# Air slide table, 40 mm stroke

**Who needs it**
- Builders of assembly and test machines, who need a compact air-driven table that moves a gripper or fixture between two positions.
- They buy on call-off contracts over several years. Spares must fit the holes of machines already in service.

**Performance**
- Stroke 40 mm; each end adjustable by at least 4 mm with hand tools, without opening the cylinder.
- Theoretical force at 0.5 MPa: 201 N out, 173 N in.
- Payload 2.6 kg at up to 200 mm/s; 500 mm/s empty. Any attitude, including upright.
- No free play in the table.
- A firm stop at both ends over the whole pressure range.

**Limits**
- At most 90 mm wide, 42 mm high and 175 mm long when extended, adjusters included.
- At most 1.1 kg.

**Supply and surroundings**
- Filtered air, 0.15 to 0.7 MPa; proof 1.05 MPa; M5 ports. The machine has the valve and exhaust throttles.
- An end-position signal at each end: 24 V DC, 50 mA at most.
- Indoors, -10 to 60 °C, damp air, some dust.

**Must fit**
- Base: two screws on the centreline, 30 mm apart, M5 from above or M6 from below, without dismantling the slide. Two 6 mm dowels 30 mm apart, each 10 mm ahead of a screw.
- Top: six M5 threads, 40 mm apart across, rows spaced 30 and 38 mm. Two 6 mm dowels 40 mm apart, 15 mm behind the front row.
- Front end: four M5 threads for light tooling.

**Volume and cost**
- 5,000 a year.
- Factory cost at most 230 US dollars.

**Maker**
- A pneumatics firm with CNC turning and milling, grinding, heat treatment, plating, plastics moulding, sheet work and an assembly hall. Its regular suppliers do castings, forgings, extrusions, stampings, sintered parts, rubber and standard parts.

## Design

**1. What the table and its stops must take**

I allow 0.43 kg for the moving parts. With the payload, 3.03 kg at 0.2 m/s carries ½ × 3.03 × 0.2² = 0.061 J; the empty table at 0.5 m/s carries 0.054 J. Moving down, the weight adds 30 N over the last 1.2 mm, so the stop sees 0.097 J. This holds only while the exhaust throttles balance the thrust at the blow; unbalanced, 281 N over 1.2 mm would add 0.34 J. I design for 0.11 J. At 0.7 MPa the air also leans on the stop with 281 N going out and 242 N coming in.

**2. Two small bores, because height is short**

The force needs 201 N / 0.5 MPa = 402 mm². One bore would be 22.6 mm across. With 3 mm below it, 2.5 mm above, and the same guide and table on top, the slide would stand 44.6 mm high, over the 42 mm limit. Two 16 mm bores side by side give 402 mm² and a height of 38 mm. They also leave a 9 mm web on the centreline for the mounting screws. Two 5.94 mm rods leave 347 mm² for the return, which is 173 N.

A cylinder in line behind the table also loses. A 93.5 mm cylinder, the 68 mm hole pattern and the stroke come to 201.5 mm, against 175 mm. So the table rides over the cylinder.

**3. A wide rail with four rows of balls**

Guiding on the piston rods would be cheapest, but their 0.035 mm of running clearance is free play. A bought 15 mm miniature rail removes the play but cannot pass the mounting screws from above: a 9.8 mm access hole leaves 2.6 mm a side, less the ball grooves.

I make the rail 33 mm wide and 8 mm thick, with 9.8 mm holes through it. The table has matching holes, which line up when it is fully retracted. Each row has forty-five 2 mm balls, picked by size for 0.002 mm of preload. The raceways have a radius of 0.52 ball diameters.

When extended, the table's front 41.5 mm has left the rail. The loaded zone is therefore 41 mm long and lies toward the rear, in two solid legs. Return holes run behind the raceways.

**4. Stops at the side, and what that costs the guide**

Screws through the rear caps would need sliding seals and could set only the retracted end. I put a steel block on the table's side, between two M10 × 1 bolts in brackets. The bolt faces are 60.5 mm apart and the block is 20.5 mm long, which leaves 40 mm. Each bolt has 5 mm of adjustment.

The bolts lie 40 mm beside the midpoint of the two piston axes and 18 mm above it. At 281 N that puts 11.2 and 5.1 N·m into the guide. I estimate 86 N on the worst ball against 300 N allowed, so under piston thrust the guide stands 281 × 300 / 86 = 980 N at the stop.

A urethane nose, 1.2 mm proud of each bolt, takes about 0.066 J; then steel meets steel. I estimate 850 N in the 0.11 J blow. A payload's inertia acts higher, above the table top; the ball load this adds has to be worked out, and the shock absorbers named below must keep the total within 300 N. On the bolt's 23.4 mm² ring, the blow's 850 N makes 36 MPa. The brackets pass it to the body through tongues in milled seats, so the thrust does not rest on the M3 screws. The front bracket also has a wing that braces its arm and shields the gap at the stop.

**5. Rods that push without steering**

Two rods fixed rigidly to a guided table would fight the rail. Each rod holds the end plate through a bush with 0.25 mm of radial and 0.15 mm of axial freedom. Flats on the rod take a spanner, so its ground surface is never gripped.

**6. Air and signals through one extrusion**

A 2.8 mm cross drilling at each end joins both bores and the M5 ports on both sides. At 500 mm/s, 402 mm² × 500 mm/s through 6.16 mm² gives 33 m/s. The drillings open beyond the piston seals' travel. A lengthwise passage brings the front air way to a second port at the rear.

Both pistons carry a ring magnet. Two reed switches lie in the groove opposite the stops, behind 2.5 mm of aluminium. Hoses and leads join the fixed body, so none flexes.

**7. Plastics that must keep their fit in damp air**

The return covers span 46.3 mm in a 46.6 mm seat, and their tabs 28.9 mm in 29.1 mm. Nylon grows by about 0.6 % in room air, or 0.28 mm, and would jam when warm. Acetal covers grow 0.19 mm relative to steel from 20 to 60 °C, and I allow 0.2 % for damp, another 0.09 mm; the tabs grow 0.18 mm in all. With 0.1 mm less room, both would jam by about 0.08 mm. Centred covers carry their ball turns outward by 0.10 mm at the raceways and 0.12 mm at the return holes, so the 2.2 mm tracks still leave the 2 mm balls a way 2.08 mm wide. The ball returns have very thin webs, which nylon fills; they get 0.25 mm of room at each end instead.

**Making 5,000 a year**

- Body: 6063-T6 extrusion, which brings the switch grooves with it; then milled, bored and hard anodised. The cost aim decides this against a milled block.
- Table: 420 stainless, drop forged as a channel with its legs. I estimate it slightly cheaper than bar at this volume. Raceways are broached, induction hardened and form-ground.
- Rail: 420 stainless flat bar, milled, hardened and ground.
- End plate, brackets and stop block: milled from 6061-T6, 7075-T6 and C45.
- Rods, pistons, carriers, bushes, washers, covers, caps and stop bolts: turned. Circlips hold the cylinder covers, so the body needs no end flanges.
- Ball returns and return covers: injection moulded. Scrapers: moulded nitrile.
- Rear cover and gland rings: laser-cut 304 sheet.
- Bought: balls, seals, O-rings, cushions, magnets, switches, circlips, dowels, plugs, nuts and screws.

**Assembly and service**

1. Press in the passage ball; fit the spare port plugs.
2. Build carrier, magnet, piston and seal on each rod. Insert them, close both ends with circlips and test for leaks.
3. Screw the rail on from below.
4. With the table on its back, fit the ball returns and front return cover. Feed in the balls, then fit the rear return cover and rear cover. Centre each return cover with 0.15 mm feelers at both sides before tightening its screws. The returns hold the balls without the rail.
5. Slide the table onto the rail. Fit bushes, end plate and rod screws.
6. Fit the stop block, then the brackets, because the front wing hides one block screw. In service, retract the table to reach it.
7. Set the stroke, lock the nuts, and place the switches.

**Check against the brief**

- Stroke and adjustment: met, 40 mm and 5 mm at each end, where 4 mm is asked.
- Force: met, 201 N out and 173 N in, from the areas.
- Payload and speed: to be tested; 0.097 J against 0.11 J, with the throttles balancing the thrust.
- Free play: to be tested; it rests on the preload.
- Firm stop: missed below about 0.5 MPa. The nose needs about 120 N to go flat. Lifting the payload at 0.5 MPa leaves 173 - 20 - 30 = 123 N, a thin margin still to be tested; at lower pressure the table may rest on urethane. Before release the noses must give way to hydraulic shock absorbers, with steel still setting the ends. Their return springs must yield to 52 - 20 - 30 = 2 N when lifting at 0.15 MPa, so the drag must fall too; length and cost have to be worked out.
- Size: met, 80 × 38 × 155 mm over the brackets and rear bolt, within 90 × 42 × 175 mm.
- Mass: met, 0.95 kg against 1.1 kg.
- Supply: to be tested. At 0.15 MPa the pull is 52 N, against about 20 N of drag and 30 N of hanging weight, so lifting is marginal until seals and scrapers drag less. The proof test is still to be run.
- Ports and signals: met, M5 and 24 V DC at up to 50 mA.
- Temperature, damp and dust: to be tested. At 60 °C and with 0.2 % of damp growth, the acetal covers and their tabs each have only about 0.02 mm of room left. Moulding tolerance can use that up, so both need wider seats before release.
- Mounting, table and tooling holes: met. Base screws are 30 mm apart, each with a dowel 10 mm ahead; top threads are 40 mm apart across, in rows spaced 30 and 38 mm, with dowels 40 mm apart, 15 mm behind the front row; the end plate has four M5 threads. Spares keep these places, so they fit machines in service. The upper mounting screws are reached with the table retracted and the rear bolt backed off.
- Cost: not costed; piece prices at 5,000 a year have to be added up against the 230 US dollars before release. The extruded body, forged table, circlips and moulded returns serve it.

Other weak spots: there is no brake, so an upright load sinks when the air is vented. For upright use the table's instructions require a pilot-operated check valve in the machine's air line, with a hand bleed, close to the port whose air holds the load up; how far the load then creeps has to be tested. The bolts push above the bracket seats, so the short wall above the switch groove carries most of a blow, with the dowel's help. Alone, its 4.3 mm² would see about 200 MPa from 850 N, near the yield of 6063-T6, so the seats must be milled deeper; this is then to be tested. The exhaust must stay throttled, because a free drop over 40 mm would bring (30 - 20) N × 0.04 m = 0.4 J onto a 0.11 J stop. The gaps at the stops and behind the end plate can pinch, so the instructions require the machine's guard to cover them. The model doesn't have the shock absorbers yet: it still has the urethane noses.

design.py (build123d, millimetres) builds the pieces and their assembly, and ends with product, the parts list, where each made piece names the folder of its shop programs. Part 1 of 2:

FILE: design.py
"""Air slide table: twin 16 mm bores, 40 mm stroke, four-row ball guide, stroke stoppers on one side."""

import math

from build123d import *


# The pieces lie as on the bench: x across from the middle, y along the travel toward the rear, z up from the base.
STROKE = 40
SIDES = (1, -1)
LEAD_IN = 0.3
EDGE_BREAK = 0.2
PITCH = {2: 0.4, 2.5: 0.45, 3: 0.5, 4: 0.7, 5: 0.8, 6: 1, 10: 1}  # metric coarse; M10 is fine
CLEARANCE = {2: 2.4, 3: 3.4, 4: 4.5, 5: 5.5}
CAP_HEAD = {3: (5.5, 2.5), 4: (7, 3), 5: (8.5, 4)}  # ISO 4762: head, key
DRILL_POINT = 140

# Body
BODY_LENGTH = 93.5
BODY_WIDTH = 62
BODY_CORNER = 3
LIP_TOP = 25.5
LIP_CHAMFER = 0.7
VALLEY_FLOOR = 23
VALLEY_WIDTH = 48
SLOT_Z = 14.9  # switch groove in each side
SLOT_MOUTH, SLOT_MOUTH_X = 8.2, 27.5
SLOT_NECK, SLOT_NECK_X = 4.6, 26.5
SLOT_CHAMBER, SLOT_BACK_X = 6.6, 23
SLOT_CORNER = 0.2
BORE = 16
BORE_X, BORE_Z = 12.5, 11
MOUTH, MOUTH_DEPTH = 17, 10  # stepped bore mouths, in which the covers seal
ENTRY = 18  # the covers' O-rings pass it and the circlip's groove untouched
RING_LEAD, RING_LEAD_ANGLE = 0.4, 15  # on the radius: squeezes them by 0.3 behind that groove, to ISO 3601-2
RELIEF, RELIEF_DEPTH = 16.6, 16.5  # the piston seal goes in unsqueezed
UNDERCUT, UNDERCUT_WIDTH = 17.8, 3.3  # keeps the edges of the front air holes off that seal
SEAL_LEAD = (RELIEF - BORE) / 2  # on the radius, at 30 degrees
CLIP_GROOVE, CLIP_SLOT, CLIP_EDGE = 19, 1.1, 1.5  # groove for DIN 472 18 x 1
ENTRY_DEPTH = CLIP_EDGE + CLIP_SLOT
SEAT_X, SEAT_LENGTH = 30, 20  # bracket seats
FRONT_SEAT_Y, REAR_SEAT_Y = 14, 80.5
SEAT_SCREW, SEAT_SCREW_PITCH, SEAT_SCREW_Z, SEAT_THREAD = 3, 15.5, 6.2, 7.3  # depth
SEAT_DOWEL_OFFSET, SEAT_DOWEL_Z = 4, 21.4
PORT, PORT_Z, PORT_THREAD = 5, 6.7, 6.4  # M5 air ports, depth
CROSS_DRILLING = 2.8  # joins both bores and both sides
REAR_PORT, REAR_PORT_THREAD = 3, 4  # M3 air ports in the rear face
PASSAGE, PASSAGE_X, PASSAGE_Z = 2.5, 21, 2.8  # carries air from the rear face to the rod side
PASSAGE_BALL, PASSAGE_SEAT, PASSAGE_SEAT_DEPTH = 3, 2.95, 4
WINDOW, WINDOW_WIDTH, WINDOW_OFFSET = 12, 2.2, 5.6  # crescent from the bore into the passage
MOUNT_Y = (33, 63)
MOUNT_SCREW, MOUNT_THREAD, MOUNT_HOLE = 6, 9, 5.1  # M5 through from above, or M6 from below
ACCESS = 9.8
LOCATOR, LOCATOR_SLOT, LOCATOR_DEPTH = 6, 7, 6  # H7 hole and slot for ISO 8734 dowels
BASE_LOCATOR_Y, BASE_SLOT_Y = 23, 53
DOWEL, DOWEL_LENGTH, DOWEL_PRESS, DOWEL_SLIP = 3, 8, 2.98, 3.05
DOWEL_DEPTH, DOWEL_HOLE_DEPTH, DOWEL_SLIP_DEPTH = 5, 6, 4  # pressed into one piece, slipped into the other

# Rail
RAIL_WIDTH = 33
RAIL_TOP = 29.5
RAIL_BOTTOM = 21.5
RAIL_OVERHANG = 2  # beyond the body's front; the end plate stays 1 further off than the inner cushions
RAIL_LENGTH = BODY_LENGTH + RAIL_OVERHANG
RAIL_SEAT = RAIL_WIDTH + 0.06
RAIL_SCREW, RAIL_SCREW_LENGTH, RAIL_THREAD = 4, 20, 5.7
RAIL_SCREW_Y = (7, 43, 73)
RAIL_SCREW_BORE, RAIL_SCREW_SEAT = 7.5, 6

# Ball guide: four rows, each ball touching two ground arcs at 45 degrees. At 55 HRC a ball bears 300 N; its contact
# then reaches 32 degrees to each side, and the shoulders stand at 35 (table) and 38 (rail).
# The worst ball takes 86 N on a stop at 0.7 MPa, and 260 N in a blow of 0.11 J.
BALL, BALLS_A_ROW = 2, 45  # picked by size for 0.002 of preload
ROW_Z, ROW_PITCH = 26.4, 2.7
ROWS_Z = [ROW_Z + row * ROW_PITCH / 2 for row in SIDES]
LOADED_X, RETURN_X = 16.6, 20.2
RACE_RADIUS = 0.52 * BALL
RACE_SHIFT = (RACE_RADIUS - BALL / 2) / math.sqrt(2)  # of an arc's centre from the ball's, across and upright
GROOVE_X, GROOVE_PITCH = LOADED_X + RACE_SHIFT, ROW_PITCH - 2 * RACE_SHIFT  # centres of the rail's arcs
RACE_X, RACE_PITCH = LOADED_X - RACE_SHIFT, ROW_PITCH + 2 * RACE_SHIFT  # centres of the table's arcs
GROOVE_LEAD = 0.2  # on the radius, at 30 degrees, where the balls enter the rail
CROWN, CROWN_LENGTH, RUN_IN, RUN_IN_LENGTH = 0.005, 5, 0.06, 0.5  # relief at both ends of the table's raceways
KEEP_X, KEEP_WIDTH, KEEP_CORNER = 14, 2.6, 1  # the retainer's slot in the rail
TURN_RADIUS = (RETURN_X - LOADED_X) / 2
TURN_X = LOADED_X + TURN_RADIUS
CIRCUIT_Y, CIRCUIT_STRAIGHT = 67, 41  # the table's solid legs, from its front
LEG_ENDS = {e: CIRCUIT_Y + e * CIRCUIT_STRAIGHT / 2 for e in SIDES}
LEG_X, LEG_HEIGHT, LEG_ROOT = 23.3, 6.4, 0.5  # as high as the acetal return covers with their rims over and under the turns
LEG_TOP = ROW_Z + LEG_HEIGHT / 2
OPENING_TOP = 29.4  # ceiling of the table's open front, under the end plate's screws
TRACK, TRACK_LEAD = 2.2, 0.1  # return holes and turns
CHANNEL_X, CHANNEL_ROOF = RAIL_WIDTH / 2 + 0.25, RAIL_TOP + 0.4
RETAINER_GAP = 0.15  # off the rail; it leaves the 2 mm balls an opening of 1.76
RETAINER_PLAY, RETAINER_GROWTH = 0.05, 0.25  # at each end, and its room to grow there when warm and damp
TURN_SETBACK = 0.15  # of the inner turns toward the legs, so that the balls still pass when it has grown
WEB_THICKNESS, WEB_LENGTH = ROW_PITCH - TRACK, 1.35  # joins retainer and inner turn, between the rows
GATE_ROOM = 0.6  # for the stubs of the gates: behind the retainer, and in a pocket of the return cover
COVER_TOP, COVER_NOSE, COVER_LENGTH, COVER_FIT = 32, 2.7, 5.5, 0.1  # return covers
COVER_GROWTH = 0.05  # further room at each side of covers and tabs, to grow when warm and damp
COVER_TAB_X, COVER_TAB, COVER_CORNER = 14.5, 2.5, 1.5  # their tabs under the roof, and the corners of their seats
COVER_PARTING = COVER_NOSE + COVER_CORNER - LEG_ROOT  # behind the covers' relieved corners
COVER_GATE_WIDTH = 2.2  # of the gate's pocket, below the screw's boss
COVER_SCREW_X, COVER_SCREW_OUT, COVER_HOLE, COVER_THREAD = 11.5, 0.5, 2.2, 3.1
COVER_SCREW_LENGTH, COVER_HEAD_HEIGHT, COVER_COUNTERBORE = 4, 0.5, 4.2
COVER_BOSS, COVER_PILOT, COVER_PILOT_DEPTH = 4, 1.6, 4  # for the rear cover's lower screws
COVER_WAIST = 14  # between its stiffening flanges, clear of the access hole
COVER_SEAT = 8.7  # the front cover drops in ahead of its place, and is pushed over the webs
SCRAPER_X, SCRAPER_BOTTOM, SCRAPER_TOP, SCRAPER_OUT, SCRAPER_THICKNESS = 18.2, 23.4, 31.2, 3.5, 1.2  # in a groove of the return cover
SCRAPER_LIP, SCRAPER_GRIP, SCRAPER_RELIEF = 0.5, 0.1, 0.2
SMALL_SCREW, THIN_HEAD, TAPPING_PITCH = 2, 4, 0.6

# Table, with y from its own front face
TABLE_LENGTH = 94.5
TABLE_WIDTH = 50
TABLE_TOP = 38
TABLE_BOTTOM = ROW_Z - LEG_HEIGHT / 2
TABLE_Y = -43.5  # extended
TABLE_CORNER = 1
STRIP_WIDTH, STRIP_TOP = 30, 37.6
SKIRT_X, SKIRT_BOTTOM, SKIRT_TOP = 24.7, 24.5, 32.5
WORK_SCREW, WORK_THREAD, WORK_X = 5, 5.5, 20  # M5 holes for the work, depth
WORK_Y = (19, 49, 87)
WORK_LOCATOR_Y = 34
ACCESS_Y = tuple(y - TABLE_Y - STROKE for y in MOUNT_Y)
COVER_REACH = TABLE_LENGTH - LEG_ENDS[1]
TAIL_THICKNESS, TAIL_CORNER, TAIL_GAP = 1.5, 1.2, 0.5  # rear cover
TAIL_UPPER, TAIL_LOWER = ([(s * x, z) for s in SIDES] for x, z in ((12, 34.5), (21, 27.7)))  # its screws, into table and return cover
TAIL_HEAD_HEIGHT = 0.9
TAIL_SCREW_LENGTH, TAIL_THREAD, TAIL_TAPPING_LENGTH = 4, 3.1, 5

# End plate
PLATE_THICKNESS = 9
PLATE_BOTTOM = 3.5
PLATE_CHAMFER = 1
NOTCH_X, NOTCH_Z, NOTCH_DEPTH, NOTCH_CORNER = 15, 28.5, 5.5, 4
PLATE_SCREW, PLATE_SCREW_LENGTH, PLATE_SCREW_X, PLATE_SCREW_Z, PLATE_THREAD = 5, 10, 20, 33, 8  # lengths
PLATE_DOWEL_X, PLATE_DOWEL_Z = 11, 33.7
TOOLING_HOLES = [(s * x, z) for s in SIDES for x, z in ((20, 22.5), (5, 33))]  # M5
FLOAT_HOLE, FLOAT_RECESS, FLOAT_WEB = 8.5, 13, 3.5

# Rods and pistons
ROD = 5.94  # 6 mm nominal, less its running clearance and the coat in its guide
ROD_BORE = 6
ROD_LENGTH, STUD, STUD_LENGTH = 64.5, 4, 12.5
STUD_PLAIN, STUD_RELIEF, STUD_RELIEF_WIDTH, STUD_CHAMFER = 3.5, 3, 1.5, 0.5
ROD_SCREW, ROD_SCREW_LENGTH, ROD_THREAD = 3, 12, 7
ROD_FLATS, ROD_FLATS_FROM, ROD_FLATS_LENGTH = 5, 1.5, 3.5  # for a spanner; they stay clear of the rod seal
BUSH_FLANGE, BUSH_FLANGE_THICKNESS = 12, 1.5
BUSH_SLEEVE, BUSH_LENGTH, BUSH_RECESS = 8, FLOAT_WEB + 0.15, 1
WASHER_THICKNESS = 2
ROD_Y = TABLE_Y + BUSH_FLANGE_THICKNESS - BUSH_RECESS
CARRIER, CARRIER_FLANGE, CARRIER_SPIGOT, CARRIER_LENGTH, CARRIER_HOLE = 15.6, 2, 9.9, 6.1, 4.1
MAGNET, MAGNET_HOLE, MAGNET_THICKNESS = 15, 10, 4
PISTON, PISTON_LENGTH = 15.85, 7
PISTON_GROOVE, PISTON_GROOVE_WIDTH = 10, 2.5
PISTON_SEAL_WIDTH, PISTON_SEAL_WAIST, PISTON_SEAL_GRIP = 2.2, 1, 0.15
WRENCH_HOLE, WRENCH_X, WRENCH_DEPTH = 2, 3.75, 1.5  # for a pin wrench
CARRIER_Y = ROD_Y + ROD_LENGTH
MAGNET_Y = CARRIER_Y + CARRIER_FLANGE
PISTON_Y = CARRIER_Y + CARRIER_LENGTH

# Rod covers and rear caps
CLIP_THICKNESS, CLIP_LUG, CLIP_BACK, CLIP_HOLE, CLIP_GAP = 1, 4.1, 2.2, 2, 4.4  # DIN 472 18 x 1
END_PLAY = 0.2  # between a cover and its shoulder, so that the circlip always enters
FLANGE_Y = MOUTH_DEPTH - END_PLAY
PLUG, PLUG_NECK = 16.9, 13
PLUG_RING, PLUG_CORD, PLUG_GROOVE, PLUG_GROOVE_WIDTH, PLUG_LAND = 14.5, 1.5, 14.6, 2, 1.2
GLAND_THICKNESS, GLAND_DIAMETER, GLAND_HOLE = 1, 17, 6.6
CAP_FLANGE = FLANGE_Y - CLIP_EDGE - CLIP_THICKNESS
ROD_COVER_FLANGE = CAP_FLANGE - GLAND_THICKNESS
ROD_COVER_NECK, CAP_NECK = 10.2, 7.6
CAP_HOLLOW, CAP_HOLLOW_DEPTH = 9, 10
ROD_SEAL, ROD_SEAL_HEIGHT, ROD_SEAL_RECESS, ROD_SEAL_FLARE = 10, 3, 3.4, 0.4
CUSHION, CUSHION_HOLE, CUSHION_THICKNESS = 11, 7, 2
CUSHION_SEAT, CUSHION_RECESS = 10.6, 1

# Stoppers
BOLT, BOLT_LENGTH, BOLT_X, BOLT_Z, BOLT_TRIM = 10, 25, -40, 29, 5  # M10 x 1
BOLT_CHAMFER = 0.6
BOLT_KEY = 5.08  # socket to ISO 4762 for a 5 mm key
BOLT_SOCKET, BOLT_SOCKET_LEAD, BOLT_PILOT, BOLT_PILOT_DEPTH = 5, 0.45, 5.2, 6.5
TIP, TIP_PROUD = 4.5, 1.2
TIP_SHANK, TIP_SHANK_LENGTH, TIP_SEAT = 7, 4, 6.5
TIP_STRETCH = 0.65  # the shank, drawn free, grows so much longer as its seat squeezes it, and then stands on the seat's floor
TIP_ROOM = 3  # the nose is flat at about 120 N; with 20 N of drag and 30 N of hanging load the stop closes on metal from 0.5 MPa
TIP_SEAT_DEPTH = TIP_ROOM + TIP_SHANK_LENGTH + TIP_STRETCH
NUT_FLATS, NUT_THICKNESS = 13, 3
BLOCK_LENGTH, BLOCK_Y = 20.5, 70.75  # on the table
BLOCK_SEAT = BLOCK_LENGTH + 0.06
BLOCK_SEAT_X, BLOCK_OUTER_X, BLOCK_BOTTOM = -24, -45, 22.5
BLOCK_TOP = 37.5
BLOCK_STEP_X, BLOCK_STEP_Z = -32.5, 26.5  # clears the body's lip
BLOCK_SCREW, BLOCK_SCREW_LENGTH, BLOCK_SCREW_PITCH, BLOCK_THREAD = 4, 20, 10, 5.7  # lengths
BLOCK_SCREW_Z = 33.5
BLOCK_HOLE = 4.3  # ISO 273 fine
BLOCK_NOTCH, BLOCK_NOTCH_X = 8, -39.5
FRONT_TIP_Y = TABLE_Y + BLOCK_Y - BLOCK_LENGTH / 2
REAR_TIP_Y = FRONT_TIP_Y + BLOCK_LENGTH + STROKE
BRACKET_LENGTH, BRACKET_OUTER_X, BRACKET_INNER_X = 24, -49, -32
BRACKET_BOTTOM, BRACKET_TOP, FOOT_TOP = 0.5, 37, 12.5
ARM_THICKNESS, ARM_ROOT = 14.5, 1
ARM_FACE = ARM_THICKNESS - BRACKET_LENGTH / 2  # from the seat's middle toward the block
TONGUE = SEAT_LENGTH - 0.06
BRACKET_BORE, BRACKET_BORE_DEPTH, BRACKET_SCREW_LENGTH = 6.5, 5.5, 20  # length
PLUG_POCKET, PLUG_POCKET_DEPTH = 9, 4  # over the plug in the port beneath
WING_CHAMFER = 2  # the front bracket's wing shields the gap at its stop; it is one with foot and arm, which it braces
WING_GAP = 0.5  # the wing ends beside the stop block: reaching into the front notch, it would lock the table
WING_INNER_X = BLOCK_OUTER_X - WING_GAP
WING_ROOT = 4

# Reed switches, plugs
SWITCH_LENGTH, SWITCH_BASE, SWITCH_NECK, SWITCH_LIFT = 18.5, 6, 4.2, 0.3
SWITCH_SCREW, SWITCH_SCREW_LENGTH, SWITCH_SCREW_Y, LAMP_Y = 2.5, 4, -6.5, 5
SWITCH_Y = [MAGNET_Y + MAGNET_THICKNESS / 2 + travel for travel in (0, STROKE)]
LEAD, LEAD_OUT, LEAD_ASIDE = 2.8, 14.5, 26  # the front switch's lead leaves the groove's chamber, then clears the rear switch's screw
PORT_PLUG_LENGTH, PORT_PLUG_HEAD, PORT_PLUG_HEIGHT = 6, 8, 2.5
GASKET_THICKNESS, GASKET_SQUEEZED = 1, 0.8
REAR_PLUG_LENGTH, PLUG_SUNK = 3, 0.2

UP, DOWN, RIGHT, LEFT, REAR, FRONT = (0, 0, 1), (0, 0, -1), (1, 0, 0), (-1, 0, 0), (0, 1, 0), (0, -1, 0)
ON_FLOOR = (Align.CENTER, Align.CENTER, Align.MIN)
HANGING = (Align.CENTER, Align.CENTER, Align.MAX)


def facing(point, way):
    """A place whose z axis points that way."""
    return Plane(point, x_dir=REAR if way[0] else RIGHT, z_dir=way).location


def both_sides(half):
    """A closed outline from the corners of its right half."""
    return half + [(-x, *rest) for x, *rest in reversed(half)]


def outline(corners):
    """A face through corners (u, v), or (u, v, radius) where they are rounded."""
    with BuildSketch() as sketch:
        with BuildLine():
            Polyline([corner[:2] for corner in corners], close=True)
        make_face()
        for u, v, radius in (corner for corner in corners if len(corner) == 3):
            fillet(sketch.vertices().sort_by_distance((u, v, 0))[0], radius)
    face = sketch.face()
    return face if face.normal_at().Z > 0 else -face


def turned(contour):
    """A solid of revolution about z from (diameter, z) corners."""
    with BuildPart() as part:
        with BuildSketch(Plane.XZ):
            add(outline([(d / 2, z) for d, z in contour]))
        revolve(axis=Axis.Z)
    return part.part


def point_of(d):
    return d / 2 / math.tan(math.radians(DRILL_POINT / 2))


def drilled(d, depth, lead=EDGE_BREAK, flat=False):
    """The room of a hole that goes down from z = 0, with a chamfered mouth."""
    mouth = [(d + 2 * lead, 0), (d, -lead)] if lead else [(d, 0)]
    return turned([(0, 0), *mouth, (d, -depth), (0, -depth - (0 if flat else point_of(d)))])


def tap_drill_depth(d, thread):
    return thread + 1.5 * PITCH[d] + 0.05


def tapped(d, thread, lead=EDGE_BREAK):
    """The room of a blind tapped hole: thread, run-out and drill point."""
    core, depth = d - PITCH[d], tap_drill_depth(d, thread)
    return turned([(0, 0), (d + 2 * lead, 0), (d, -lead), (d, -thread), (core, -thread), (core, -depth), (0, -depth - point_of(core))])


def slotted(width, length, depth):
    """The room of a locating slot along x, with a lead-in."""
    with BuildPart() as room:
        with BuildSketch():
            SlotOverall(length + 2 * LEAD_IN, width + 2 * LEAD_IN)
        extrude(amount=-depth)
        with BuildSketch(Plane.XY.offset(-LEAD_IN)):
            SlotOverall(length + 4 * LEAD_IN, width + 4 * LEAD_IN)
            SlotOverall(length, width, mode=Mode.SUBTRACT)
        extrude(amount=-depth, mode=Mode.SUBTRACT)
        chamfer(room.faces().filter_by(Plane.XY).sort_by(Axis.Z)[1].outer_wire().edges(), LEAD_IN - 0.01)
    return room.part


def rail_section(gap=0):
    """The rail's section, grown by a gap: each side has two raceways, and the retainer's slot between them."""
    with BuildSketch() as section:
        with Locations((0, (RAIL_BOTTOM + RAIL_TOP) / 2)):
            Rectangle(RAIL_WIDTH + 2 * gap, RAIL_TOP - RAIL_BOTTOM + 2 * gap)
        with Locations([(s * RETURN_X, ROW_Z) for s in SIDES]):
            RectangleRounded(2 * (RETURN_X - KEEP_X - gap), KEEP_WIDTH - 2 * gap, KEEP_CORNER - gap, mode=Mode.SUBTRACT)
        with Locations(GROOVES):
            Circle(RACE_RADIUS - gap, mode=Mode.SUBTRACT)
    return section.sketch


def channel_outline():
    """The rail's way through the table."""
    return both_sides([(CHANNEL_X, CHANNEL_ROOF, LEG_ROOT), (CHANNEL_X, TABLE_BOTTOM)])


def body_flank():
    """The body's right side, from its lower corner round the switch groove and the lip to the valley."""
    side = BODY_WIDTH / 2
    groove = [(side, SLOT_MOUTH), (SLOT_MOUTH_X, SLOT_MOUTH), (SLOT_MOUTH_X, SLOT_NECK), (SLOT_NECK_X, SLOT_NECK), (SLOT_NECK_X, SLOT_CHAMBER), (SLOT_BACK_X, SLOT_CHAMBER)]
    return [(side, 0, BODY_CORNER),
            *[(x, SLOT_Z - height / 2, SLOT_CORNER) for x, height in groove],
            *[(x, SLOT_Z + height / 2, SLOT_CORNER) for x, height in reversed(groove)],
            (side, LIP_TOP - LIP_CHAMFER), (side - LIP_CHAMFER, LIP_TOP),
            (VALLEY_WIDTH / 2 + LIP_TOP - VALLEY_FLOOR, LIP_TOP), (VALLEY_WIDTH / 2, VALLEY_FLOOR)]


def seat_screws(y):
    return [y + s * SEAT_SCREW_PITCH / 2 for s in SIDES]


SEAT_DOWEL_Y = (FRONT_SEAT_Y - SEAT_DOWEL_OFFSET, REAR_SEAT_Y + SEAT_DOWEL_OFFSET)
WINDOW_AT = Vector(BORE_X, FRONT_SEAT_Y, BORE_Z) + Vector(PASSAGE_X - BORE_X, 0, PASSAGE_Z - BORE_Z).normalized() * WINDOW_OFFSET
REAR_PORTS = [(0, PORT_Z), (PASSAGE_X, PASSAGE_Z)]
GROOVES = [(s * GROOVE_X, ROW_Z + row * GROOVE_PITCH / 2) for s in SIDES for row in SIDES]
RACES = [(s * RACE_X, ROW_Z + row * RACE_PITCH / 2) for s in SIDES for row in SIDES]
RETURN_HOLES = [(s * RETURN_X, z) for s in SIDES for z in ROWS_Z]
COVER_SCREWS = [(s * COVER_SCREW_X, LEG_ENDS[e] + e * COVER_SCREW_OUT) for e in (-1, 1) for s in SIDES]
BLOCK_SCREW_Y = [s * BLOCK_SCREW_PITCH / 2 for s in SIDES]


def make_body():
    step, taper = SEAL_LEAD * math.sqrt(3), RING_LEAD / math.tan(math.radians(RING_LEAD_ANGLE))
    mouth = turned([(0, 0), (ENTRY + 2 * LEAD_IN, 0), (ENTRY, -LEAD_IN * math.sqrt(3)), (ENTRY, -CLIP_EDGE), (CLIP_GROOVE, -CLIP_EDGE),
                    (CLIP_GROOVE, -ENTRY_DEPTH), (MOUTH + 2 * RING_LEAD, -ENTRY_DEPTH), (MOUTH, -ENTRY_DEPTH - taper), (MOUTH, -MOUTH_DEPTH),
                    (RELIEF, -MOUTH_DEPTH), (RELIEF, -RELIEF_DEPTH), (BORE, -RELIEF_DEPTH - step), (0, -RELIEF_DEPTH - step)])
    seat = [(RAIL_SEAT / 2 + LEAD_IN, VALLEY_FLOOR), (RAIL_SEAT / 2, VALLEY_FLOOR - LEAD_IN), (RAIL_SEAT / 2, RAIL_BOTTOM)]
    with BuildPart() as body:
        with BuildSketch(Plane.XZ):
            add(outline(both_sides(body_flank() + seat)))
            with Locations([(s * BORE_X, BORE_Z) for s in SIDES]):
                Circle(BORE / 2, mode=Mode.SUBTRACT)
            with Locations((PASSAGE_X, PASSAGE_Z)):
                Circle(PASSAGE / 2, mode=Mode.SUBTRACT)
        extrude(amount=-BODY_LENGTH)
        with Locations([facing((s * BORE_X, y, BORE_Z), way) for s in SIDES for y, way in ((0, FRONT), (BODY_LENGTH, REAR))]):
            add(mouth, mode=Mode.SUBTRACT)
        # bracket seats, each with two screws, a dowel and a port
        with Locations([(s * BODY_WIDTH / 2, y, 0) for s in SIDES for y in (FRONT_SEAT_Y, REAR_SEAT_Y)]):
            Box(BODY_WIDTH - 2 * SEAT_X, SEAT_LENGTH, LIP_TOP, align=ON_FLOOR, mode=Mode.SUBTRACT)
        for s in SIDES:
            with Locations([facing((s * SEAT_X, y, SEAT_SCREW_Z), (s, 0, 0)) for y in seat_screws(FRONT_SEAT_Y) + seat_screws(REAR_SEAT_Y)]):
                add(tapped(SEAT_SCREW, SEAT_THREAD), mode=Mode.SUBTRACT)
            with Locations([facing((s * SEAT_X, y, SEAT_DOWEL_Z), (s, 0, 0)) for y in SEAT_DOWEL_Y]):
                add(drilled(DOWEL_SLIP, DOWEL_SLIP_DEPTH, LEAD_IN), mode=Mode.SUBTRACT)
            with Locations([facing((s * SEAT_X, y, PORT_Z), (s, 0, 0)) for y in (FRONT_SEAT_Y, REAR_SEAT_Y)]):
                add(tapped(PORT, PORT_THREAD), mode=Mode.SUBTRACT)
        # air ways
        with Locations([facing((0, y, PORT_Z), RIGHT) for y in (FRONT_SEAT_Y, REAR_SEAT_Y)]):
            Cylinder(CROSS_DRILLING / 2, BODY_WIDTH, mode=Mode.SUBTRACT)
        with Locations([facing((s * BORE_X, FRONT_SEAT_Y, BORE_Z), FRONT) for s in SIDES]):
            Cylinder(UNDERCUT / 2, UNDERCUT_WIDTH, mode=Mode.SUBTRACT)
        with Locations(facing(WINDOW_AT, FRONT)):
            Cylinder(WINDOW / 2, WINDOW_WIDTH, mode=Mode.SUBTRACT)
        with Locations(facing((PASSAGE_X, 0, PASSAGE_Z), FRONT)):
            add(drilled(PASSAGE_SEAT, PASSAGE_SEAT_DEPTH, LEAD_IN), mode=Mode.SUBTRACT)
        with Locations([facing((x, BODY_LENGTH, z), REAR) for x, z in REAR_PORTS]):
            add(drilled(REAR_PORT, REAR_PORT_THREAD, flat=True), mode=Mode.SUBTRACT)
        with Locations(facing((0, BODY_LENGTH, PORT_Z), REAR)):
            add(drilled(PASSAGE, BODY_LENGTH - REAR_SEAT_Y, 0), mode=Mode.SUBTRACT)
        # base
        with Locations([facing((0, y, 0), DOWN) for y in MOUNT_Y]):
            add(drilled(MOUNT_HOLE, LIP_TOP, 0), mode=Mode.SUBTRACT)
            add(drilled(MOUNT_SCREW, MOUNT_THREAD, flat=True), mode=Mode.SUBTRACT)
        with Locations([facing((0, y, 0), DOWN) for y in RAIL_SCREW_Y]):
            add(drilled(CLEARANCE[RAIL_SCREW], LIP_TOP, 0), mode=Mode.SUBTRACT)
            add(drilled(RAIL_SCREW_BORE, RAIL_SCREW_SEAT, flat=True), mode=Mode.SUBTRACT)
        with Locations(facing((0, BASE_LOCATOR_Y, 0), DOWN)):
            add(drilled(LOCATOR, LOCATOR_DEPTH, LEAD_IN, flat=True), mode=Mode.SUBTRACT)
        with Locations(facing((0, BASE_SLOT_Y, 0), DOWN) * Rot(0, 0, 90)):
            add(slotted(LOCATOR, LOCATOR_SLOT, LOCATOR_DEPTH), mode=Mode.SUBTRACT)
    return body.part


def make_rail():
    with BuildPart() as rail:
        with BuildSketch(Plane.XZ.offset(RAIL_OVERHANG)):
            add(rail_section())
        extrude(amount=-RAIL_LENGTH)
        chamfer(rail.edges().filter_by(Axis.Y).group_by(Axis.Z)[0], LEAD_IN)
        chamfer(rail.edges().filter_by(Axis.X).group_by(Axis.Z)[-1], LEAD_IN)  # leads the scrapers on
        with Locations([facing((x, -RAIL_OVERHANG, z), FRONT) for x, z in GROOVES]):
            Cone(RACE_RADIUS - GROOVE_LEAD, RACE_RADIUS + GROOVE_LEAD, 2 * GROOVE_LEAD * math.sqrt(3), align=HANGING, mode=Mode.SUBTRACT)
        with Locations([(0, y, RAIL_TOP) for y in MOUNT_Y]):
            add(drilled(ACCESS, RAIL_TOP, flat=True), mode=Mode.SUBTRACT)
        with Locations([facing((0, y, RAIL_BOTTOM), DOWN) for y in RAIL_SCREW_Y]):
            add(tapped(RAIL_SCREW, RAIL_THREAD), mode=Mode.SUBTRACT)
    return rail.part


def raceway():
    """The room of one of the table's raceways, along z from its middle: crowned toward both ends, then a short run-in."""
    d, half = 2 * RACE_RADIUS, CIRCUIT_STRAIGHT / 2
    end = [(d, half - CROWN_LENGTH), (d + 2 * CROWN, half - RUN_IN_LENGTH), (d + 2 * RUN_IN, half), (0, half)]
    return turned([(d, -z) for d, z in reversed(end)] + end)


def end_reliefs():
    """Plans of what is cut away before and behind the legs, each with its ceiling: the open ends, and the return covers' seats."""
    plans = [(both_sides([(LEG_X, y, COVER_CORNER) for y in (LEG_ENDS[-1], -COVER_SEAT)]), OPENING_TOP)]
    for e, seat in ((-1, COVER_SEAT), (1, COVER_REACH + COVER_SEAT)):
        for ceiling, x, start, end in ((LEG_TOP, LEG_X, 0, seat), (COVER_TOP, LEG_X, COVER_NOSE - COVER_FIT, seat),
                                       (COVER_TOP, COVER_TAB_X + COVER_FIT / 2, -COVER_TAB - COVER_FIT, COVER_LENGTH)):
            plans.append((both_sides([(x, LEG_ENDS[e] + e * y, COVER_CORNER) for y in (start, end)]), ceiling))
    return plans


def make_table():
    side = TABLE_WIDTH / 2
    section = [(LEG_X, TABLE_BOTTOM), (LEG_X, SKIRT_BOTTOM), (SKIRT_X - LEAD_IN, SKIRT_BOTTOM), (SKIRT_X, SKIRT_BOTTOM + LEAD_IN), (SKIRT_X, SKIRT_TOP), (side, SKIRT_TOP),
               (side, TABLE_TOP, TABLE_CORNER), (STRIP_WIDTH / 2, TABLE_TOP), (STRIP_WIDTH / 2, STRIP_TOP)]
    with BuildPart() as table:
        with BuildSketch(Plane.XZ):
            add(outline(both_sides(section)))
            add(outline(channel_outline()), mode=Mode.SUBTRACT)
        extrude(amount=-TABLE_LENGTH)
        # two solid legs carry the raceways, and the return holes behind them
        for plan, ceiling in end_reliefs():
            with BuildSketch(Plane.XY.offset(ceiling)):
                add(outline(plan))
            extrude(amount=-TABLE_TOP, mode=Mode.SUBTRACT)
        with Locations([facing((x, CIRCUIT_Y, z), REAR) for x, z in RACES]):
            add(raceway(), mode=Mode.SUBTRACT)
        with Locations([facing((x, y, z), (0, e, 0)) for x, z in RETURN_HOLES for e, y in LEG_ENDS.items()]):
            add(drilled(TRACK, CIRCUIT_STRAIGHT / 2, TRACK_LEAD), mode=Mode.SUBTRACT)
        with Locations([facing((x, y, COVER_TOP), DOWN) for x, y in COVER_SCREWS]):
            add(tapped(SMALL_SCREW, COVER_THREAD), mode=Mode.SUBTRACT)
        # working face
        with Locations([(s * WORK_X, y, TABLE_TOP) for s in SIDES for y in WORK_Y]):
            add(tapped(WORK_SCREW, WORK_THREAD, 0.1), mode=Mode.SUBTRACT)
        with Locations((-WORK_X, WORK_LOCATOR_Y, TABLE_TOP)):
            add(drilled(LOCATOR, LOCATOR_DEPTH, LEAD_IN, flat=True), mode=Mode.SUBTRACT)
        with Locations((WORK_X, WORK_LOCATOR_Y, TABLE_TOP)):
            add(slotted(LOCATOR, LOCATOR_SLOT, LOCATOR_DEPTH), mode=Mode.SUBTRACT)
        with Locations([(0, y, STRIP_TOP) for y in ACCESS_Y]):
            add(drilled(ACCESS, TABLE_TOP - TABLE_BOTTOM, flat=True), mode=Mode.SUBTRACT)
        # a seat for the stop block on either side
        with Locations([(s * side, BLOCK_Y, TABLE_BOTTOM) for s in SIDES]):
            Box(2 * (side + BLOCK_SEAT_X), BLOCK_SEAT, TABLE_TOP, align=ON_FLOOR, mode=Mode.SUBTRACT)
        with Locations([facing((-s * BLOCK_SEAT_X, BLOCK_Y + y, BLOCK_SCREW_Z), (s, 0, 0)) for s in SIDES for y in BLOCK_SCREW_Y]):
            add(tapped(BLOCK_SCREW, BLOCK_THREAD), mode=Mode.SUBTRACT)
        # ends
        with Locations([facing((s * PLATE_SCREW_X, 0, PLATE_SCREW_Z), FRONT) for s in SIDES]):
            add(tapped(PLATE_SCREW, PLATE_THREAD), mode=Mode.SUBTRACT)
        with Locations([facing((s * PLATE_DOWEL_X, 0, PLATE_DOWEL_Z), FRONT) for s in SIDES]):
            add(drilled(DOWEL_PRESS, DOWEL_HOLE_DEPTH, LEAD_IN), mode=Mode.SUBTRACT)
        with Locations([facing((x, TABLE_LENGTH, z), REAR) for x, z in TAIL_UPPER]):
            add(tapped(SMALL_SCREW, TAIL_THREAD), mode=Mode.SUBTRACT)
    return table.part


def make_ball_return():
    """The retainer for both rows of one side, with the inner half of the turn at each end; about the turns' axes, the rail toward -x"""
    half, back = CIRCUIT_STRAIGHT / 2 + RETAINER_PLAY, KEEP_X + GATE_ROOM - TURN_X
    with BuildPart() as piece:
        with BuildSketch(Plane.XZ):
            RectangleRounded(-2 * back, KEEP_WIDTH - 2 * RETAINER_GAP, KEEP_CORNER - RETAINER_GAP)
            with Locations((-TURN_RADIUS, 0)):
                Rectangle(LEG_HEIGHT, LEG_HEIGHT, align=(Align.MIN, Align.CENTER), mode=Mode.SUBTRACT)
                with GridLocations(0, ROW_PITCH, 1, 2):
                    Circle(TRACK / 2, mode=Mode.SUBTRACT)
        extrude(amount=CIRCUIT_STRAIGHT / 2 - RETAINER_PLAY - RETAINER_GROWTH, both=True)
        with BuildSketch():  # webs
            with Locations((back, 0)):
                Rectangle(TURN_RADIUS - back, CIRCUIT_STRAIGHT + 2 * WEB_LENGTH, align=(Align.MIN, Align.CENTER))
            Rectangle(2 * TURN_RADIUS, 2 * half, mode=Mode.SUBTRACT)
        extrude(amount=WEB_THICKNESS / 2, both=True)
        with BuildSketch():  # inner turns, whose tips key into the covers
            with GridLocations(0, 2 * (half - TURN_SETBACK), 1, 2):
                Circle(TURN_RADIUS - TRACK / 2)
            Rectangle(2 * TURN_RADIUS, 2 * half, mode=Mode.SUBTRACT)
        extrude(amount=LEG_HEIGHT / 2 - COVER_FIT, both=True)
    return piece.part


def cover_turns():
    """What a return cover leaves free at its face: four turns, and the seats of the webs and inner turns."""
    with BuildPart() as turn:
        with BuildSketch(Plane.XY):
            SlotCenterToCenter(2 * TURN_RADIUS, TRACK)
            Rectangle(LEG_HEIGHT, LEG_HEIGHT, align=(Align.MAX, Align.CENTER), mode=Mode.SUBTRACT)
        revolve(axis=Axis.Y)
    with BuildPart() as room:
        with Locations([(s * TURN_X, z) for s in SIDES for z in ROWS_Z]):
            add(turn.part)
        with Locations([(s * (KEEP_X + RETURN_X + RETAINER_PLAY) / 2, ROW_Z) for s in SIDES]):
            Box(RETURN_X + RETAINER_PLAY - KEEP_X, WEB_THICKNESS + 2 * RETAINER_PLAY, 2 * (WEB_LENGTH + RETAINER_GROWTH))
        with BuildSketch(Plane.XZ.offset(-ROW_Z)), GridLocations(2 * TURN_X, 0, 2, 1):
            SlotCenterToCenter(2 * (RETAINER_GROWTH - TURN_SETBACK), 2 * (TURN_RADIUS + RETAINER_PLAY) - TRACK, rotation=90)
        extrude(amount=LEG_HEIGHT / 2, both=True)
    return room.part


def cover_slots():
    """What opens downward in a return cover: the scraper's groove and the counterbored screw holes."""
    head = CHANNEL_ROOF + COVER_HEAD_HEIGHT
    with BuildPart() as room:
        with Locations((0, SCRAPER_TOP, SCRAPER_OUT)):
            Box(2 * SCRAPER_X, SCRAPER_TOP, SCRAPER_THICKNESS, align=(Align.CENTER, Align.MAX, Align.MIN))
        for d, top in ((COVER_COUNTERBORE, head), (COVER_HOLE, COVER_TOP)):
            with Locations([facing((s * COVER_SCREW_X, 0, COVER_SCREW_OUT), REAR) for s in SIDES]):
                Cylinder(d / 2, top, align=ON_FLOOR)
    return room.part


def make_return_cover():
    """End cap for all four rows: its face lies on the legs at z = 0, and its tongues lift the balls out of the rail"""
    side, relief = LEG_X - COVER_FIT - COVER_GROWTH, COVER_CORNER - LEG_ROOT
    with BuildPart() as cover:
        for x, bottom, top, start, end in ((side, TABLE_BOTTOM, LEG_TOP, 0, COVER_LENGTH), (side, TABLE_BOTTOM, COVER_TOP, COVER_NOSE, COVER_LENGTH),
                                           (COVER_TAB_X - COVER_GROWTH, CHANNEL_ROOF, COVER_TOP, -COVER_TAB, COVER_NOSE), (side - COVER_CORNER, TAIL_LOWER[0][1], COVER_TOP, COVER_NOSE, COVER_REACH)):
            with BuildSketch(Plane.XZ.offset(-top)):  # nose, plate, tab and flanges, each relieved for the corners of its seat
                add(outline(both_sides([(x - relief, start), (x, start + relief), (x, end)])))
            extrude(amount=top - bottom)
        with BuildSketch(Plane.XY):
            add(rail_section(RETAINER_GAP))
            with Locations((0, RAIL_TOP)):
                Rectangle(RAIL_WIDTH + 2 * RETAINER_GAP, 2 * (CHANNEL_ROOF - RAIL_TOP))
        extrude(amount=COVER_LENGTH, mode=Mode.SUBTRACT)
        with Locations((0, CHANNEL_ROOF, SCRAPER_OUT)):
            Box(RAIL_WIDTH + 2 * RETAINER_GAP, CHANNEL_ROOF, COVER_LENGTH, align=(Align.CENTER, Align.MAX, Align.MIN), mode=Mode.SUBTRACT)
        with Locations((0, COVER_TOP, COVER_REACH)):
            Box(COVER_WAIST, LEG_HEIGHT, COVER_REACH - COVER_LENGTH, align=HANGING, mode=Mode.SUBTRACT)
        with Locations([(x, z, COVER_REACH) for x, z in TAIL_LOWER]):
            Cylinder(COVER_BOSS / 2, COVER_REACH - COVER_LENGTH, align=HANGING)
            add(drilled(COVER_PILOT, COVER_PILOT_DEPTH, flat=True), mode=Mode.SUBTRACT)
        with Locations((side - GATE_ROOM, TABLE_BOTTOM, COVER_PARTING)):  # the gate's pocket
            Box(GATE_ROOM, COVER_GATE_WIDTH, COVER_LENGTH - COVER_PARTING, align=Align.MIN, mode=Mode.SUBTRACT)
        add(cover_turns(), mode=Mode.SUBTRACT)
        add(cover_slots(), mode=Mode.SUBTRACT)
    return cover.part


def make_scraper():
    """Wipes the rail at one end of the ball zone: its heel lies on z = 0 toward the balls, its lip outward, drawn into the rail"""
    heel = SCRAPER_THICKNESS - SCRAPER_LIP
    with BuildPart() as scraper:
        for z, thickness, gap in ((0, heel, SCRAPER_RELIEF), (heel, SCRAPER_LIP, -SCRAPER_GRIP)):
            with BuildSketch(Plane.XY.offset(z)):
                with Locations((0, SCRAPER_BOTTOM)):
                    Rectangle(2 * SCRAPER_X, SCRAPER_TOP - SCRAPER_BOTTOM, align=(Align.CENTER, Align.MIN))
                add(rail_section(gap), mode=Mode.SUBTRACT)
            extrude(amount=thickness)
    return scraper.part


def tail_outline():
    inner = RAIL_WIDTH / 2 + TAIL_GAP
    return both_sides([(inner, RAIL_TOP + TAIL_GAP, TAIL_GAP), (inner, SKIRT_BOTTOM), (SKIRT_X, SKIRT_BOTTOM), (SKIRT_X, STRIP_TOP, TAIL_CORNER)])


def make_rear_cover():
    with BuildPart() as cover:
        with BuildSketch():
            add(outline(tail_outline()))
            with Locations(TAIL_UPPER + TAIL_LOWER):
                Circle(CLEARANCE[SMALL_SCREW] / 2, mode=Mode.SUBTRACT)
        extrude(amount=TAIL_THICKNESS)
    return cover.part


def plate_outline():
    side = TABLE_WIDTH / 2
    return both_sides([(side, PLATE_BOTTOM), (side, STRIP_TOP - PLATE_CHAMFER), (side - PLATE_CHAMFER, STRIP_TOP)])


def make_end_plate():
    """Its face toward the table lies at y = 0."""
    with BuildPart() as plate:
        with BuildSketch(Plane.XZ):
            add(outline(plate_outline()))
        extrude(amount=PLATE_THICKNESS)
        chamfer(plate.faces().sort_by(Axis.Y)[-1].edges(), LEAD_IN)
        with BuildSketch(Plane.XZ.offset(PLATE_THICKNESS)):
            with Locations([(s * (NOTCH_X + TABLE_WIDTH / 4), NOTCH_Z + TABLE_WIDTH / 4) for s in SIDES]):
                RectangleRounded(TABLE_WIDTH / 2, TABLE_WIDTH / 2, NOTCH_CORNER)
        extrude(amount=-NOTCH_DEPTH, mode=Mode.SUBTRACT)
        with Locations([facing((s * PLATE_SCREW_X, 0, PLATE_SCREW_Z), REAR) for s in SIDES]):
            add(drilled(CLEARANCE[PLATE_SCREW], PLATE_THICKNESS), mode=Mode.SUBTRACT)
        with Locations([facing((s * PLATE_DOWEL_X, 0, PLATE_DOWEL_Z), REAR) for s in SIDES]):
            add(drilled(DOWEL_SLIP, DOWEL_SLIP_DEPTH, LEAD_IN), mode=Mode.SUBTRACT)
        with Locations([facing((s * BORE_X, 0, BORE_Z), REAR) for s in SIDES]):
            add(drilled(FLOAT_HOLE, PLATE_THICKNESS, LEAD_IN), mode=Mode.SUBTRACT)
        with Locations([facing((s * BORE_X, -PLATE_THICKNESS, BORE_Z), FRONT) for s in SIDES]):
            add(drilled(FLOAT_RECESS, PLATE_THICKNESS - FLOAT_WEB, flat=True), mode=Mode.SUBTRACT)
        with Locations([facing((x, -PLATE_THICKNESS, z), FRONT) for x, z in TOOLING_HOLES]):
            add(drilled(WORK_SCREW, PLATE_THICKNESS), mode=Mode.SUBTRACT)
    return plate.part


def make_stop_block():
    """Alike at both ends, with y from its middle; the screws' heads lie in two notches between three prongs."""
    with BuildPart() as block:
        with BuildSketch(Plane.XZ):
            add(outline([(BLOCK_SEAT_X, BLOCK_STEP_Z), (BLOCK_SEAT_X, BLOCK_TOP), (BLOCK_OUTER_X, BLOCK_TOP),
                         (BLOCK_OUTER_X, BLOCK_BOTTOM), (BLOCK_STEP_X, BLOCK_BOTTOM), (BLOCK_STEP_X, BLOCK_STEP_Z)]))
        extrude(amount=BLOCK_LENGTH / 2, both=True)
        chamfer(block.faces().sort_by(Axis.X)[-1].edges(), LEAD_IN)
        with BuildSketch(Plane.YZ.offset(BLOCK_NOTCH_X)):
            with Locations([(y, BLOCK_SCREW_Z + BLOCK_NOTCH / 2) for y in BLOCK_SCREW_Y]):
                SlotCenterToCenter(BLOCK_NOTCH, BLOCK_NOTCH, rotation=90)
        extrude(amount=BLOCK_OUTER_X - BLOCK_NOTCH_X, mode=Mode.SUBTRACT)
        with Locations([facing((BLOCK_SEAT_X, y, BLOCK_SCREW_Z), RIGHT) for y in BLOCK_SCREW_Y]):
            Hole(BLOCK_HOLE / 2)
    return block.part


def wing_outline():
    """The wing's section, down to the foot's underside."""
    inner = BRACKET_INNER_X
    return [(BRACKET_OUTER_X, BRACKET_BOTTOM), (inner, BRACKET_BOTTOM), (inner, FOOT_TOP), (WING_INNER_X, FOOT_TOP, WING_ROOT), (WING_INNER_X, BRACKET_TOP),
            (BRACKET_OUTER_X + WING_CHAMFER, BRACKET_TOP), (BRACKET_OUTER_X, BRACKET_TOP - WING_CHAMFER)]


def bracket(toward, wing):
    """An L with y from the middle of its seat; its foot points toward the block, along +y or -y."""
    end, face, thickness = toward * BRACKET_LENGTH / 2, toward * ARM_FACE, -SEAT_X - BRACKET_OUTER_X
    root = (face, FOOT_TOP) if wing else (face, FOOT_TOP, ARM_ROOT)
    with BuildPart() as piece:
        with BuildSketch(Plane.YZ.offset(BRACKET_OUTER_X)):
            add(outline([(-end, BRACKET_BOTTOM), (end, BRACKET_BOTTOM), (end, FOOT_TOP), root, (face, BRACKET_TOP), (-end, BRACKET_TOP)]))
        extrude(amount=thickness)
        with BuildSketch(Plane.XY):  # the tongue, with its lead-in, takes the blow
            for e in SIDES:
                add(outline([(BRACKET_INNER_X, e * TONGUE / 2), (-SEAT_X - LEAD_IN, e * TONGUE / 2), (-SEAT_X, e * (TONGUE / 2 - LEAD_IN)), (-SEAT_X, e * BRACKET_LENGTH / 2), (BRACKET_INNER_X, e * BRACKET_LENGTH / 2)]))
        extrude(amount=BRACKET_TOP, mode=Mode.SUBTRACT)
        if wing:
            with BuildSketch(Plane.XZ.offset(-end)):
                add(outline(wing_outline()))
            extrude(amount=end - face)
        with Locations(facing((BOLT_X, -end, BOLT_Z), (0, -toward, 0)), facing((BOLT_X, face, BOLT_Z), (0, toward, 0))):
            add(drilled(BOLT, ARM_THICKNESS / 2, LEAD_IN), mode=Mode.SUBTRACT)
        with Locations([facing((BRACKET_OUTER_X, y, SEAT_SCREW_Z), LEFT) for y in seat_screws(0)]):
            Hole(CLEARANCE[SEAT_SCREW] / 2)
            add(drilled(BRACKET_BORE, BRACKET_BORE_DEPTH, flat=True), mode=Mode.SUBTRACT)
        with Locations(facing((-SEAT_X, 0, PORT_Z), RIGHT)):
            add(drilled(PLUG_POCKET, PLUG_POCKET_DEPTH, LEAD_IN, flat=True), mode=Mode.SUBTRACT)
        with Locations(facing((-SEAT_X, -toward * SEAT_DOWEL_OFFSET, SEAT_DOWEL_Z), RIGHT)):
            add(drilled(DOWEL_PRESS, DOWEL_HOLE_DEPTH, LEAD_IN), mode=Mode.SUBTRACT)
    return piece.part


def make_front_bracket():
    return bracket(1, wing=True)


def make_rear_bracket():
    return bracket(-1, wing=False)


def make_stop_bolt():
    """Its striking face lies at z = 0, its socket at the top."""
    with BuildPart() as bolt:
        Cylinder(BOLT / 2, BOLT_LENGTH, align=ON_FLOOR)
        chamfer(bolt.edges().filter_by(GeomType.CIRCLE), BOLT_CHAMFER)
        with Locations(facing((0, 0, 0), DOWN)):
            add(drilled(TIP_SEAT, TIP_SEAT_DEPTH, flat=True), mode=Mode.SUBTRACT)
        with Locations((0, 0, BOLT_LENGTH)):
            add(drilled(BOLT_PILOT, BOLT_PILOT_DEPTH, BOLT_SOCKET_LEAD), mode=Mode.SUBTRACT)
        with BuildSketch(Plane.XY.offset(BOLT_LENGTH)):
            RegularPolygon(BOLT_KEY / 2, 6, major_radius=False)
        extrude(amount=-BOLT_SOCKET, mode=Mode.SUBTRACT)
    return bolt.part

def make_rod():
    """Its front end lies at z = 0."""
    relief, end = ROD_LENGTH + STUD_PLAIN, ROD_LENGTH + STUD_LENGTH
    with BuildPart() as rod:
        add(turned([(0, 0), (ROD - 2 * LEAD_IN, 0), (ROD, LEAD_IN * math.sqrt(3)), (ROD, ROD_LENGTH), (STUD, ROD_LENGTH), (STUD, relief), (STUD_RELIEF, relief),
                    (STUD_RELIEF, relief + STUD_RELIEF_WIDTH), (STUD, relief + STUD_RELIEF_WIDTH), (STUD, end - STUD_CHAMFER), (STUD - 2 * STUD_CHAMFER, end), (0, end)]))
        with Locations(facing((0, 0, 0), DOWN)):
            add(tapped(ROD_SCREW, ROD_THREAD), mode=Mode.SUBTRACT)
        with Locations([(0, s * (ROD_FLATS + ROD) / 2, ROD_FLATS_FROM) for s in SIDES]):
            Box(ROD, ROD, ROD_FLATS_LENGTH, align=ON_FLOOR, mode=Mode.SUBTRACT)
    return rod.part


def make_floating_bush():
    """The flange stands on z = 0, the sleeve hangs below it."""
    with BuildPart() as bush:
        Cylinder(BUSH_FLANGE / 2, BUSH_FLANGE_THICKNESS, align=ON_FLOOR)
        Cylinder(BUSH_SLEEVE / 2, BUSH_LENGTH, align=HANGING)
        chamfer(bush.faces().sort_by(Axis.Z)[0].edges(), LEAD_IN)
        Hole(CLEARANCE[ROD_SCREW] / 2)
        with Locations((0, 0, BUSH_FLANGE_THICKNESS)):
            add(drilled(ROD_BORE, BUSH_RECESS, LEAD_IN, flat=True), mode=Mode.SUBTRACT)
    return bush.part


def make_floating_washer():
    with BuildPart() as washer:
        Cylinder(BUSH_FLANGE / 2, WASHER_THICKNESS, align=ON_FLOOR)
        chamfer(washer.edges().filter_by(GeomType.CIRCLE), LEAD_IN)
        Hole(CLEARANCE[ROD_SCREW] / 2)
    return washer.part


def make_magnet_carrier():
    with BuildPart() as carrier:
        Cylinder(CARRIER / 2, CARRIER_FLANGE, align=ON_FLOOR)
        Cylinder(CARRIER_SPIGOT / 2, CARRIER_LENGTH, align=ON_FLOOR)
        chamfer([*carrier.faces().sort_by(Axis.Z)[0].edges(), *carrier.faces().sort_by(Axis.Z)[-1].edges()], LEAD_IN)
        with Locations(facing((0, 0, 0), DOWN)):
            add(drilled(CARRIER_HOLE, CARRIER_LENGTH, LEAD_IN), mode=Mode.SUBTRACT)
    return carrier.part


def make_piston():
    with BuildPart() as piston:
        Cylinder(PISTON / 2, PISTON_LENGTH, align=ON_FLOOR)
        chamfer(piston.edges().filter_by(GeomType.CIRCLE), LEAD_IN)
        with BuildSketch(Plane.XY.offset(PISTON_LENGTH / 2)):
            Circle(BORE / 2)
            Circle(PISTON_GROOVE / 2, mode=Mode.SUBTRACT)
        extrude(amount=PISTON_GROOVE_WIDTH / 2, both=True, mode=Mode.SUBTRACT)
        with Locations(facing((0, 0, 0), DOWN)):
            add(drilled(STUD, PISTON_LENGTH, LEAD_IN), mode=Mode.SUBTRACT)
        with Locations([(s * WRENCH_X, 0, PISTON_LENGTH) for s in SIDES]):
            add(drilled(WRENCH_HOLE, WRENCH_DEPTH, 0), mode=Mode.SUBTRACT)
    return piston.part


def closure(flange, neck):
    """What rod cover and rear cap share: the shoulder at z = 0, an O-ring groove below it, and a neck that the air flows round."""
    with BuildPart() as plug:
        Cylinder(PLUG / 2, flange, align=HANGING)
        Cylinder(PLUG_NECK / 2, neck, align=ON_FLOOR)
        chamfer([*plug.faces().sort_by(Axis.Z)[0].edges(), *plug.faces().sort_by(Axis.Z)[-1].edges()], LEAD_IN)
        with BuildSketch(Plane.XY.offset(-PLUG_LAND)):
            Circle(MOUTH / 2)
            Circle(PLUG_GROOVE / 2, mode=Mode.SUBTRACT)
        extrude(amount=-PLUG_GROOVE_WIDTH, mode=Mode.SUBTRACT)
        with Locations((0, 0, neck)):
            add(drilled(CUSHION_SEAT, CUSHION_RECESS, EDGE_BREAK, flat=True), mode=Mode.SUBTRACT)
    return plug.part


def make_rod_cover():
    with BuildPart() as cover:
        add(closure(ROD_COVER_FLANGE, ROD_COVER_NECK))
        Hole(ROD_BORE / 2)
        with Locations((0, 0, ROD_COVER_NECK - CUSHION_RECESS)):
            add(drilled(ROD_BORE, 1, LEAD_IN), mode=Mode.SUBTRACT)
        with Locations(facing((0, 0, -ROD_COVER_FLANGE), DOWN)):
            add(drilled(ROD_SEAL, ROD_SEAL_RECESS, LEAD_IN, flat=True), mode=Mode.SUBTRACT)
    return cover.part


def make_rear_cap():
    with BuildPart() as cap:
        add(closure(CAP_FLANGE, CAP_NECK))
        with Locations(facing((0, 0, -CAP_FLANGE), DOWN)):
            add(drilled(CAP_HOLLOW, CAP_HOLLOW_DEPTH, LEAD_IN), mode=Mode.SUBTRACT)
    return cap.part


def ring(outer, inner, thickness):
    with BuildPart() as part:
        Cylinder(outer / 2, thickness, align=ON_FLOOR)
        Hole(inner / 2)
    return part.part


def make_gland_ring():
    return ring(GLAND_DIAMETER, GLAND_HOLE, GLAND_THICKNESS)


# Bought parts

def socketed(blank, top, key, depth):
    with BuildPart() as screw:
        add(blank)
        with BuildSketch(Plane.XY.offset(top)):
            RegularPolygon(key / 2, 6, major_radius=False)
        extrude(amount=-depth, mode=Mode.SUBTRACT)
    return screw.part


def shank(d, length):
    return [(0, -length), (0.76 * d, -length), (d, 0.12 * d - length)]


def make_cap_screw(d, length):
    head, key = CAP_HEAD[d]
    return socketed(turned([*shank(d, length), (d, 0), (head, 0), (head, 0.9 * d), (0.9 * head, d), (0, d)]), d, key, 0.55 * d)


def make_thin_screw(length, height):
    blank = turned([*shank(SMALL_SCREW, length), (SMALL_SCREW, 0), (THIN_HEAD, 0), (THIN_HEAD, height), (0, height)])
    return socketed(blank, height, 1.2, 0.8)


def make_port_plug():
    blank = turned([*shank(PORT, PORT_PLUG_LENGTH), (PORT, 0), (PORT_PLUG_HEAD, 0), (PORT_PLUG_HEAD, PORT_PLUG_HEIGHT), (0, PORT_PLUG_HEIGHT)])
    return socketed(blank, PORT_PLUG_HEIGHT, PORT / 2, PORT_PLUG_HEIGHT)


def make_set_screw(d, length):
    return socketed(turned([*shank(d, length), (d, 0), (0, 0)]), 0, d / 2, 0.4 * length)


def make_lock_nut():
    with BuildPart() as nut:
        with BuildSketch():
            RegularPolygon(NUT_FLATS / 2, 6, major_radius=False, rotation=30)
            Circle(BOLT / 2, mode=Mode.SUBTRACT)
        extrude(amount=NUT_THICKNESS)
    return nut.part


def make_dowel():
    with BuildPart() as pin:
        Cylinder(DOWEL / 2, DOWEL_LENGTH, align=ON_FLOOR)
        chamfer(pin.edges().filter_by(GeomType.CIRCLE), LEAD_IN)
    return pin.part


def make_ball(d):
    with BuildPart() as ball:
        Sphere(d / 2)
    return ball.part


def make_o_ring(inner, cord):
    with BuildPart() as seal:
        Torus((inner + cord) / 2, cord / 2)
    return seal.part


def make_piston_seal():
    """Seals both ways on a narrow bead, which its thin waist presses only lightly into the bore; its middle lies at z = 0."""
    root, crest = PISTON_GROOVE - 2 * PISTON_SEAL_GRIP, BORE + 2 * PISTON_SEAL_GRIP
    half = [(root, 0.15), (PISTON_GROOVE + 0.8, PISTON_SEAL_WIDTH / 2), (PISTON_GROOVE + 1.6, PISTON_SEAL_WIDTH / 2), ((root + crest) / 2, PISTON_SEAL_WAIST / 2),
            (BORE - 1.6, PISTON_SEAL_WIDTH / 2), (BORE - 0.8, PISTON_SEAL_WIDTH / 2), (crest, 0.15)]
    return turned(half + [(d, -z) for d, z in reversed(half)])


def make_rod_seal():
    """A U-cup: heel on z = 0, lips toward the pressure, flared into rod and seat."""
    middle, height, outer, inner = (ROD + ROD_SEAL) / 2, ROD_SEAL_HEIGHT, ROD_SEAL + ROD_SEAL_FLARE, ROD - ROD_SEAL_FLARE
    return turned([(ROD + 0.3, 0), (ROD_SEAL - 0.3, 0), (ROD_SEAL - 0.2, 0.4 * height), (outer, 0.7 * height), (outer, 0.9 * height), (outer - 0.5, height), (middle + 0.8, height),
                   (middle, 0.55 * height), (middle - 0.8, height), (inner + 0.5, height), (inner, 0.9 * height), (inner, 0.7 * height), (ROD + 0.2, 0.4 * height)])


def make_stop_cushion():
    with BuildPart() as cushion:
        with Locations((0, 0, -TIP_PROUD)):
            Cylinder(TIP / 2, TIP_PROUD + TIP_ROOM, align=ON_FLOOR)
        with Locations((0, 0, TIP_ROOM)):
            Cylinder(TIP_SHANK / 2, TIP_SHANK_LENGTH, align=ON_FLOOR)
    return cushion.part


def make_circlip():
    outer = CLIP_GROOVE / 2
    reach, across = outer - CLIP_LUG + CLIP_HOLE, CLIP_GAP / 2 + CLIP_HOLE
    turn = math.asin(across / reach)
    with BuildPart() as clip:
        with BuildSketch() as flat:
            Circle(outer + CLIP_BACK)
            with Locations((0, -0.2 * CLIP_BACK)):
                Circle(outer - 0.8 * CLIP_BACK, mode=Mode.SUBTRACT)
            with Locations(Rot(0, 0, math.degrees(turn)) * Pos(-CLIP_GAP / 4, -outer)):
                Rectangle(2 * CLIP_HOLE + CLIP_GAP / 2, 2 * CLIP_LUG)
            mirror(about=Plane.YZ)
            Circle(outer, mode=Mode.INTERSECT)
            Rectangle(CLIP_GAP, 2 * outer, align=(Align.CENTER, Align.MAX), mode=Mode.SUBTRACT)
            fillet(flat.vertices(), 0.2 * CLIP_BACK)
            with Locations([(s * across, -reach * math.cos(turn)) for s in SIDES]):
                Circle(CLIP_HOLE / 2, mode=Mode.SUBTRACT)
        extrude(amount=CLIP_THICKNESS)
    return clip.part


def make_reed_switch():
    """x runs along the groove, z out of it from the groove's back; its screw jacks its shoulders against the groove's lips"""
    shoulder, top = SLOT_NECK_X - SLOT_BACK_X, SLOT_MOUTH_X - SLOT_BACK_X
    with BuildPart() as switch:
        with BuildSketch(Plane.YZ):
            add(outline(both_sides([(SWITCH_BASE / 2, SWITCH_LIFT, 0.5), (SWITCH_BASE / 2, shoulder), (SWITCH_NECK / 2, shoulder), (SWITCH_NECK / 2, top, 0.3)])))
        extrude(amount=SWITCH_LENGTH / 2, both=True)
        with Locations((SWITCH_SCREW_Y, 0, top)):
            Hole(SWITCH_SCREW / 2)
        with Locations((LAMP_Y, 0, top)):
            Box(2.5, 1.6, 0.4, mode=Mode.SUBTRACT)  # lamp window
    return switch.part
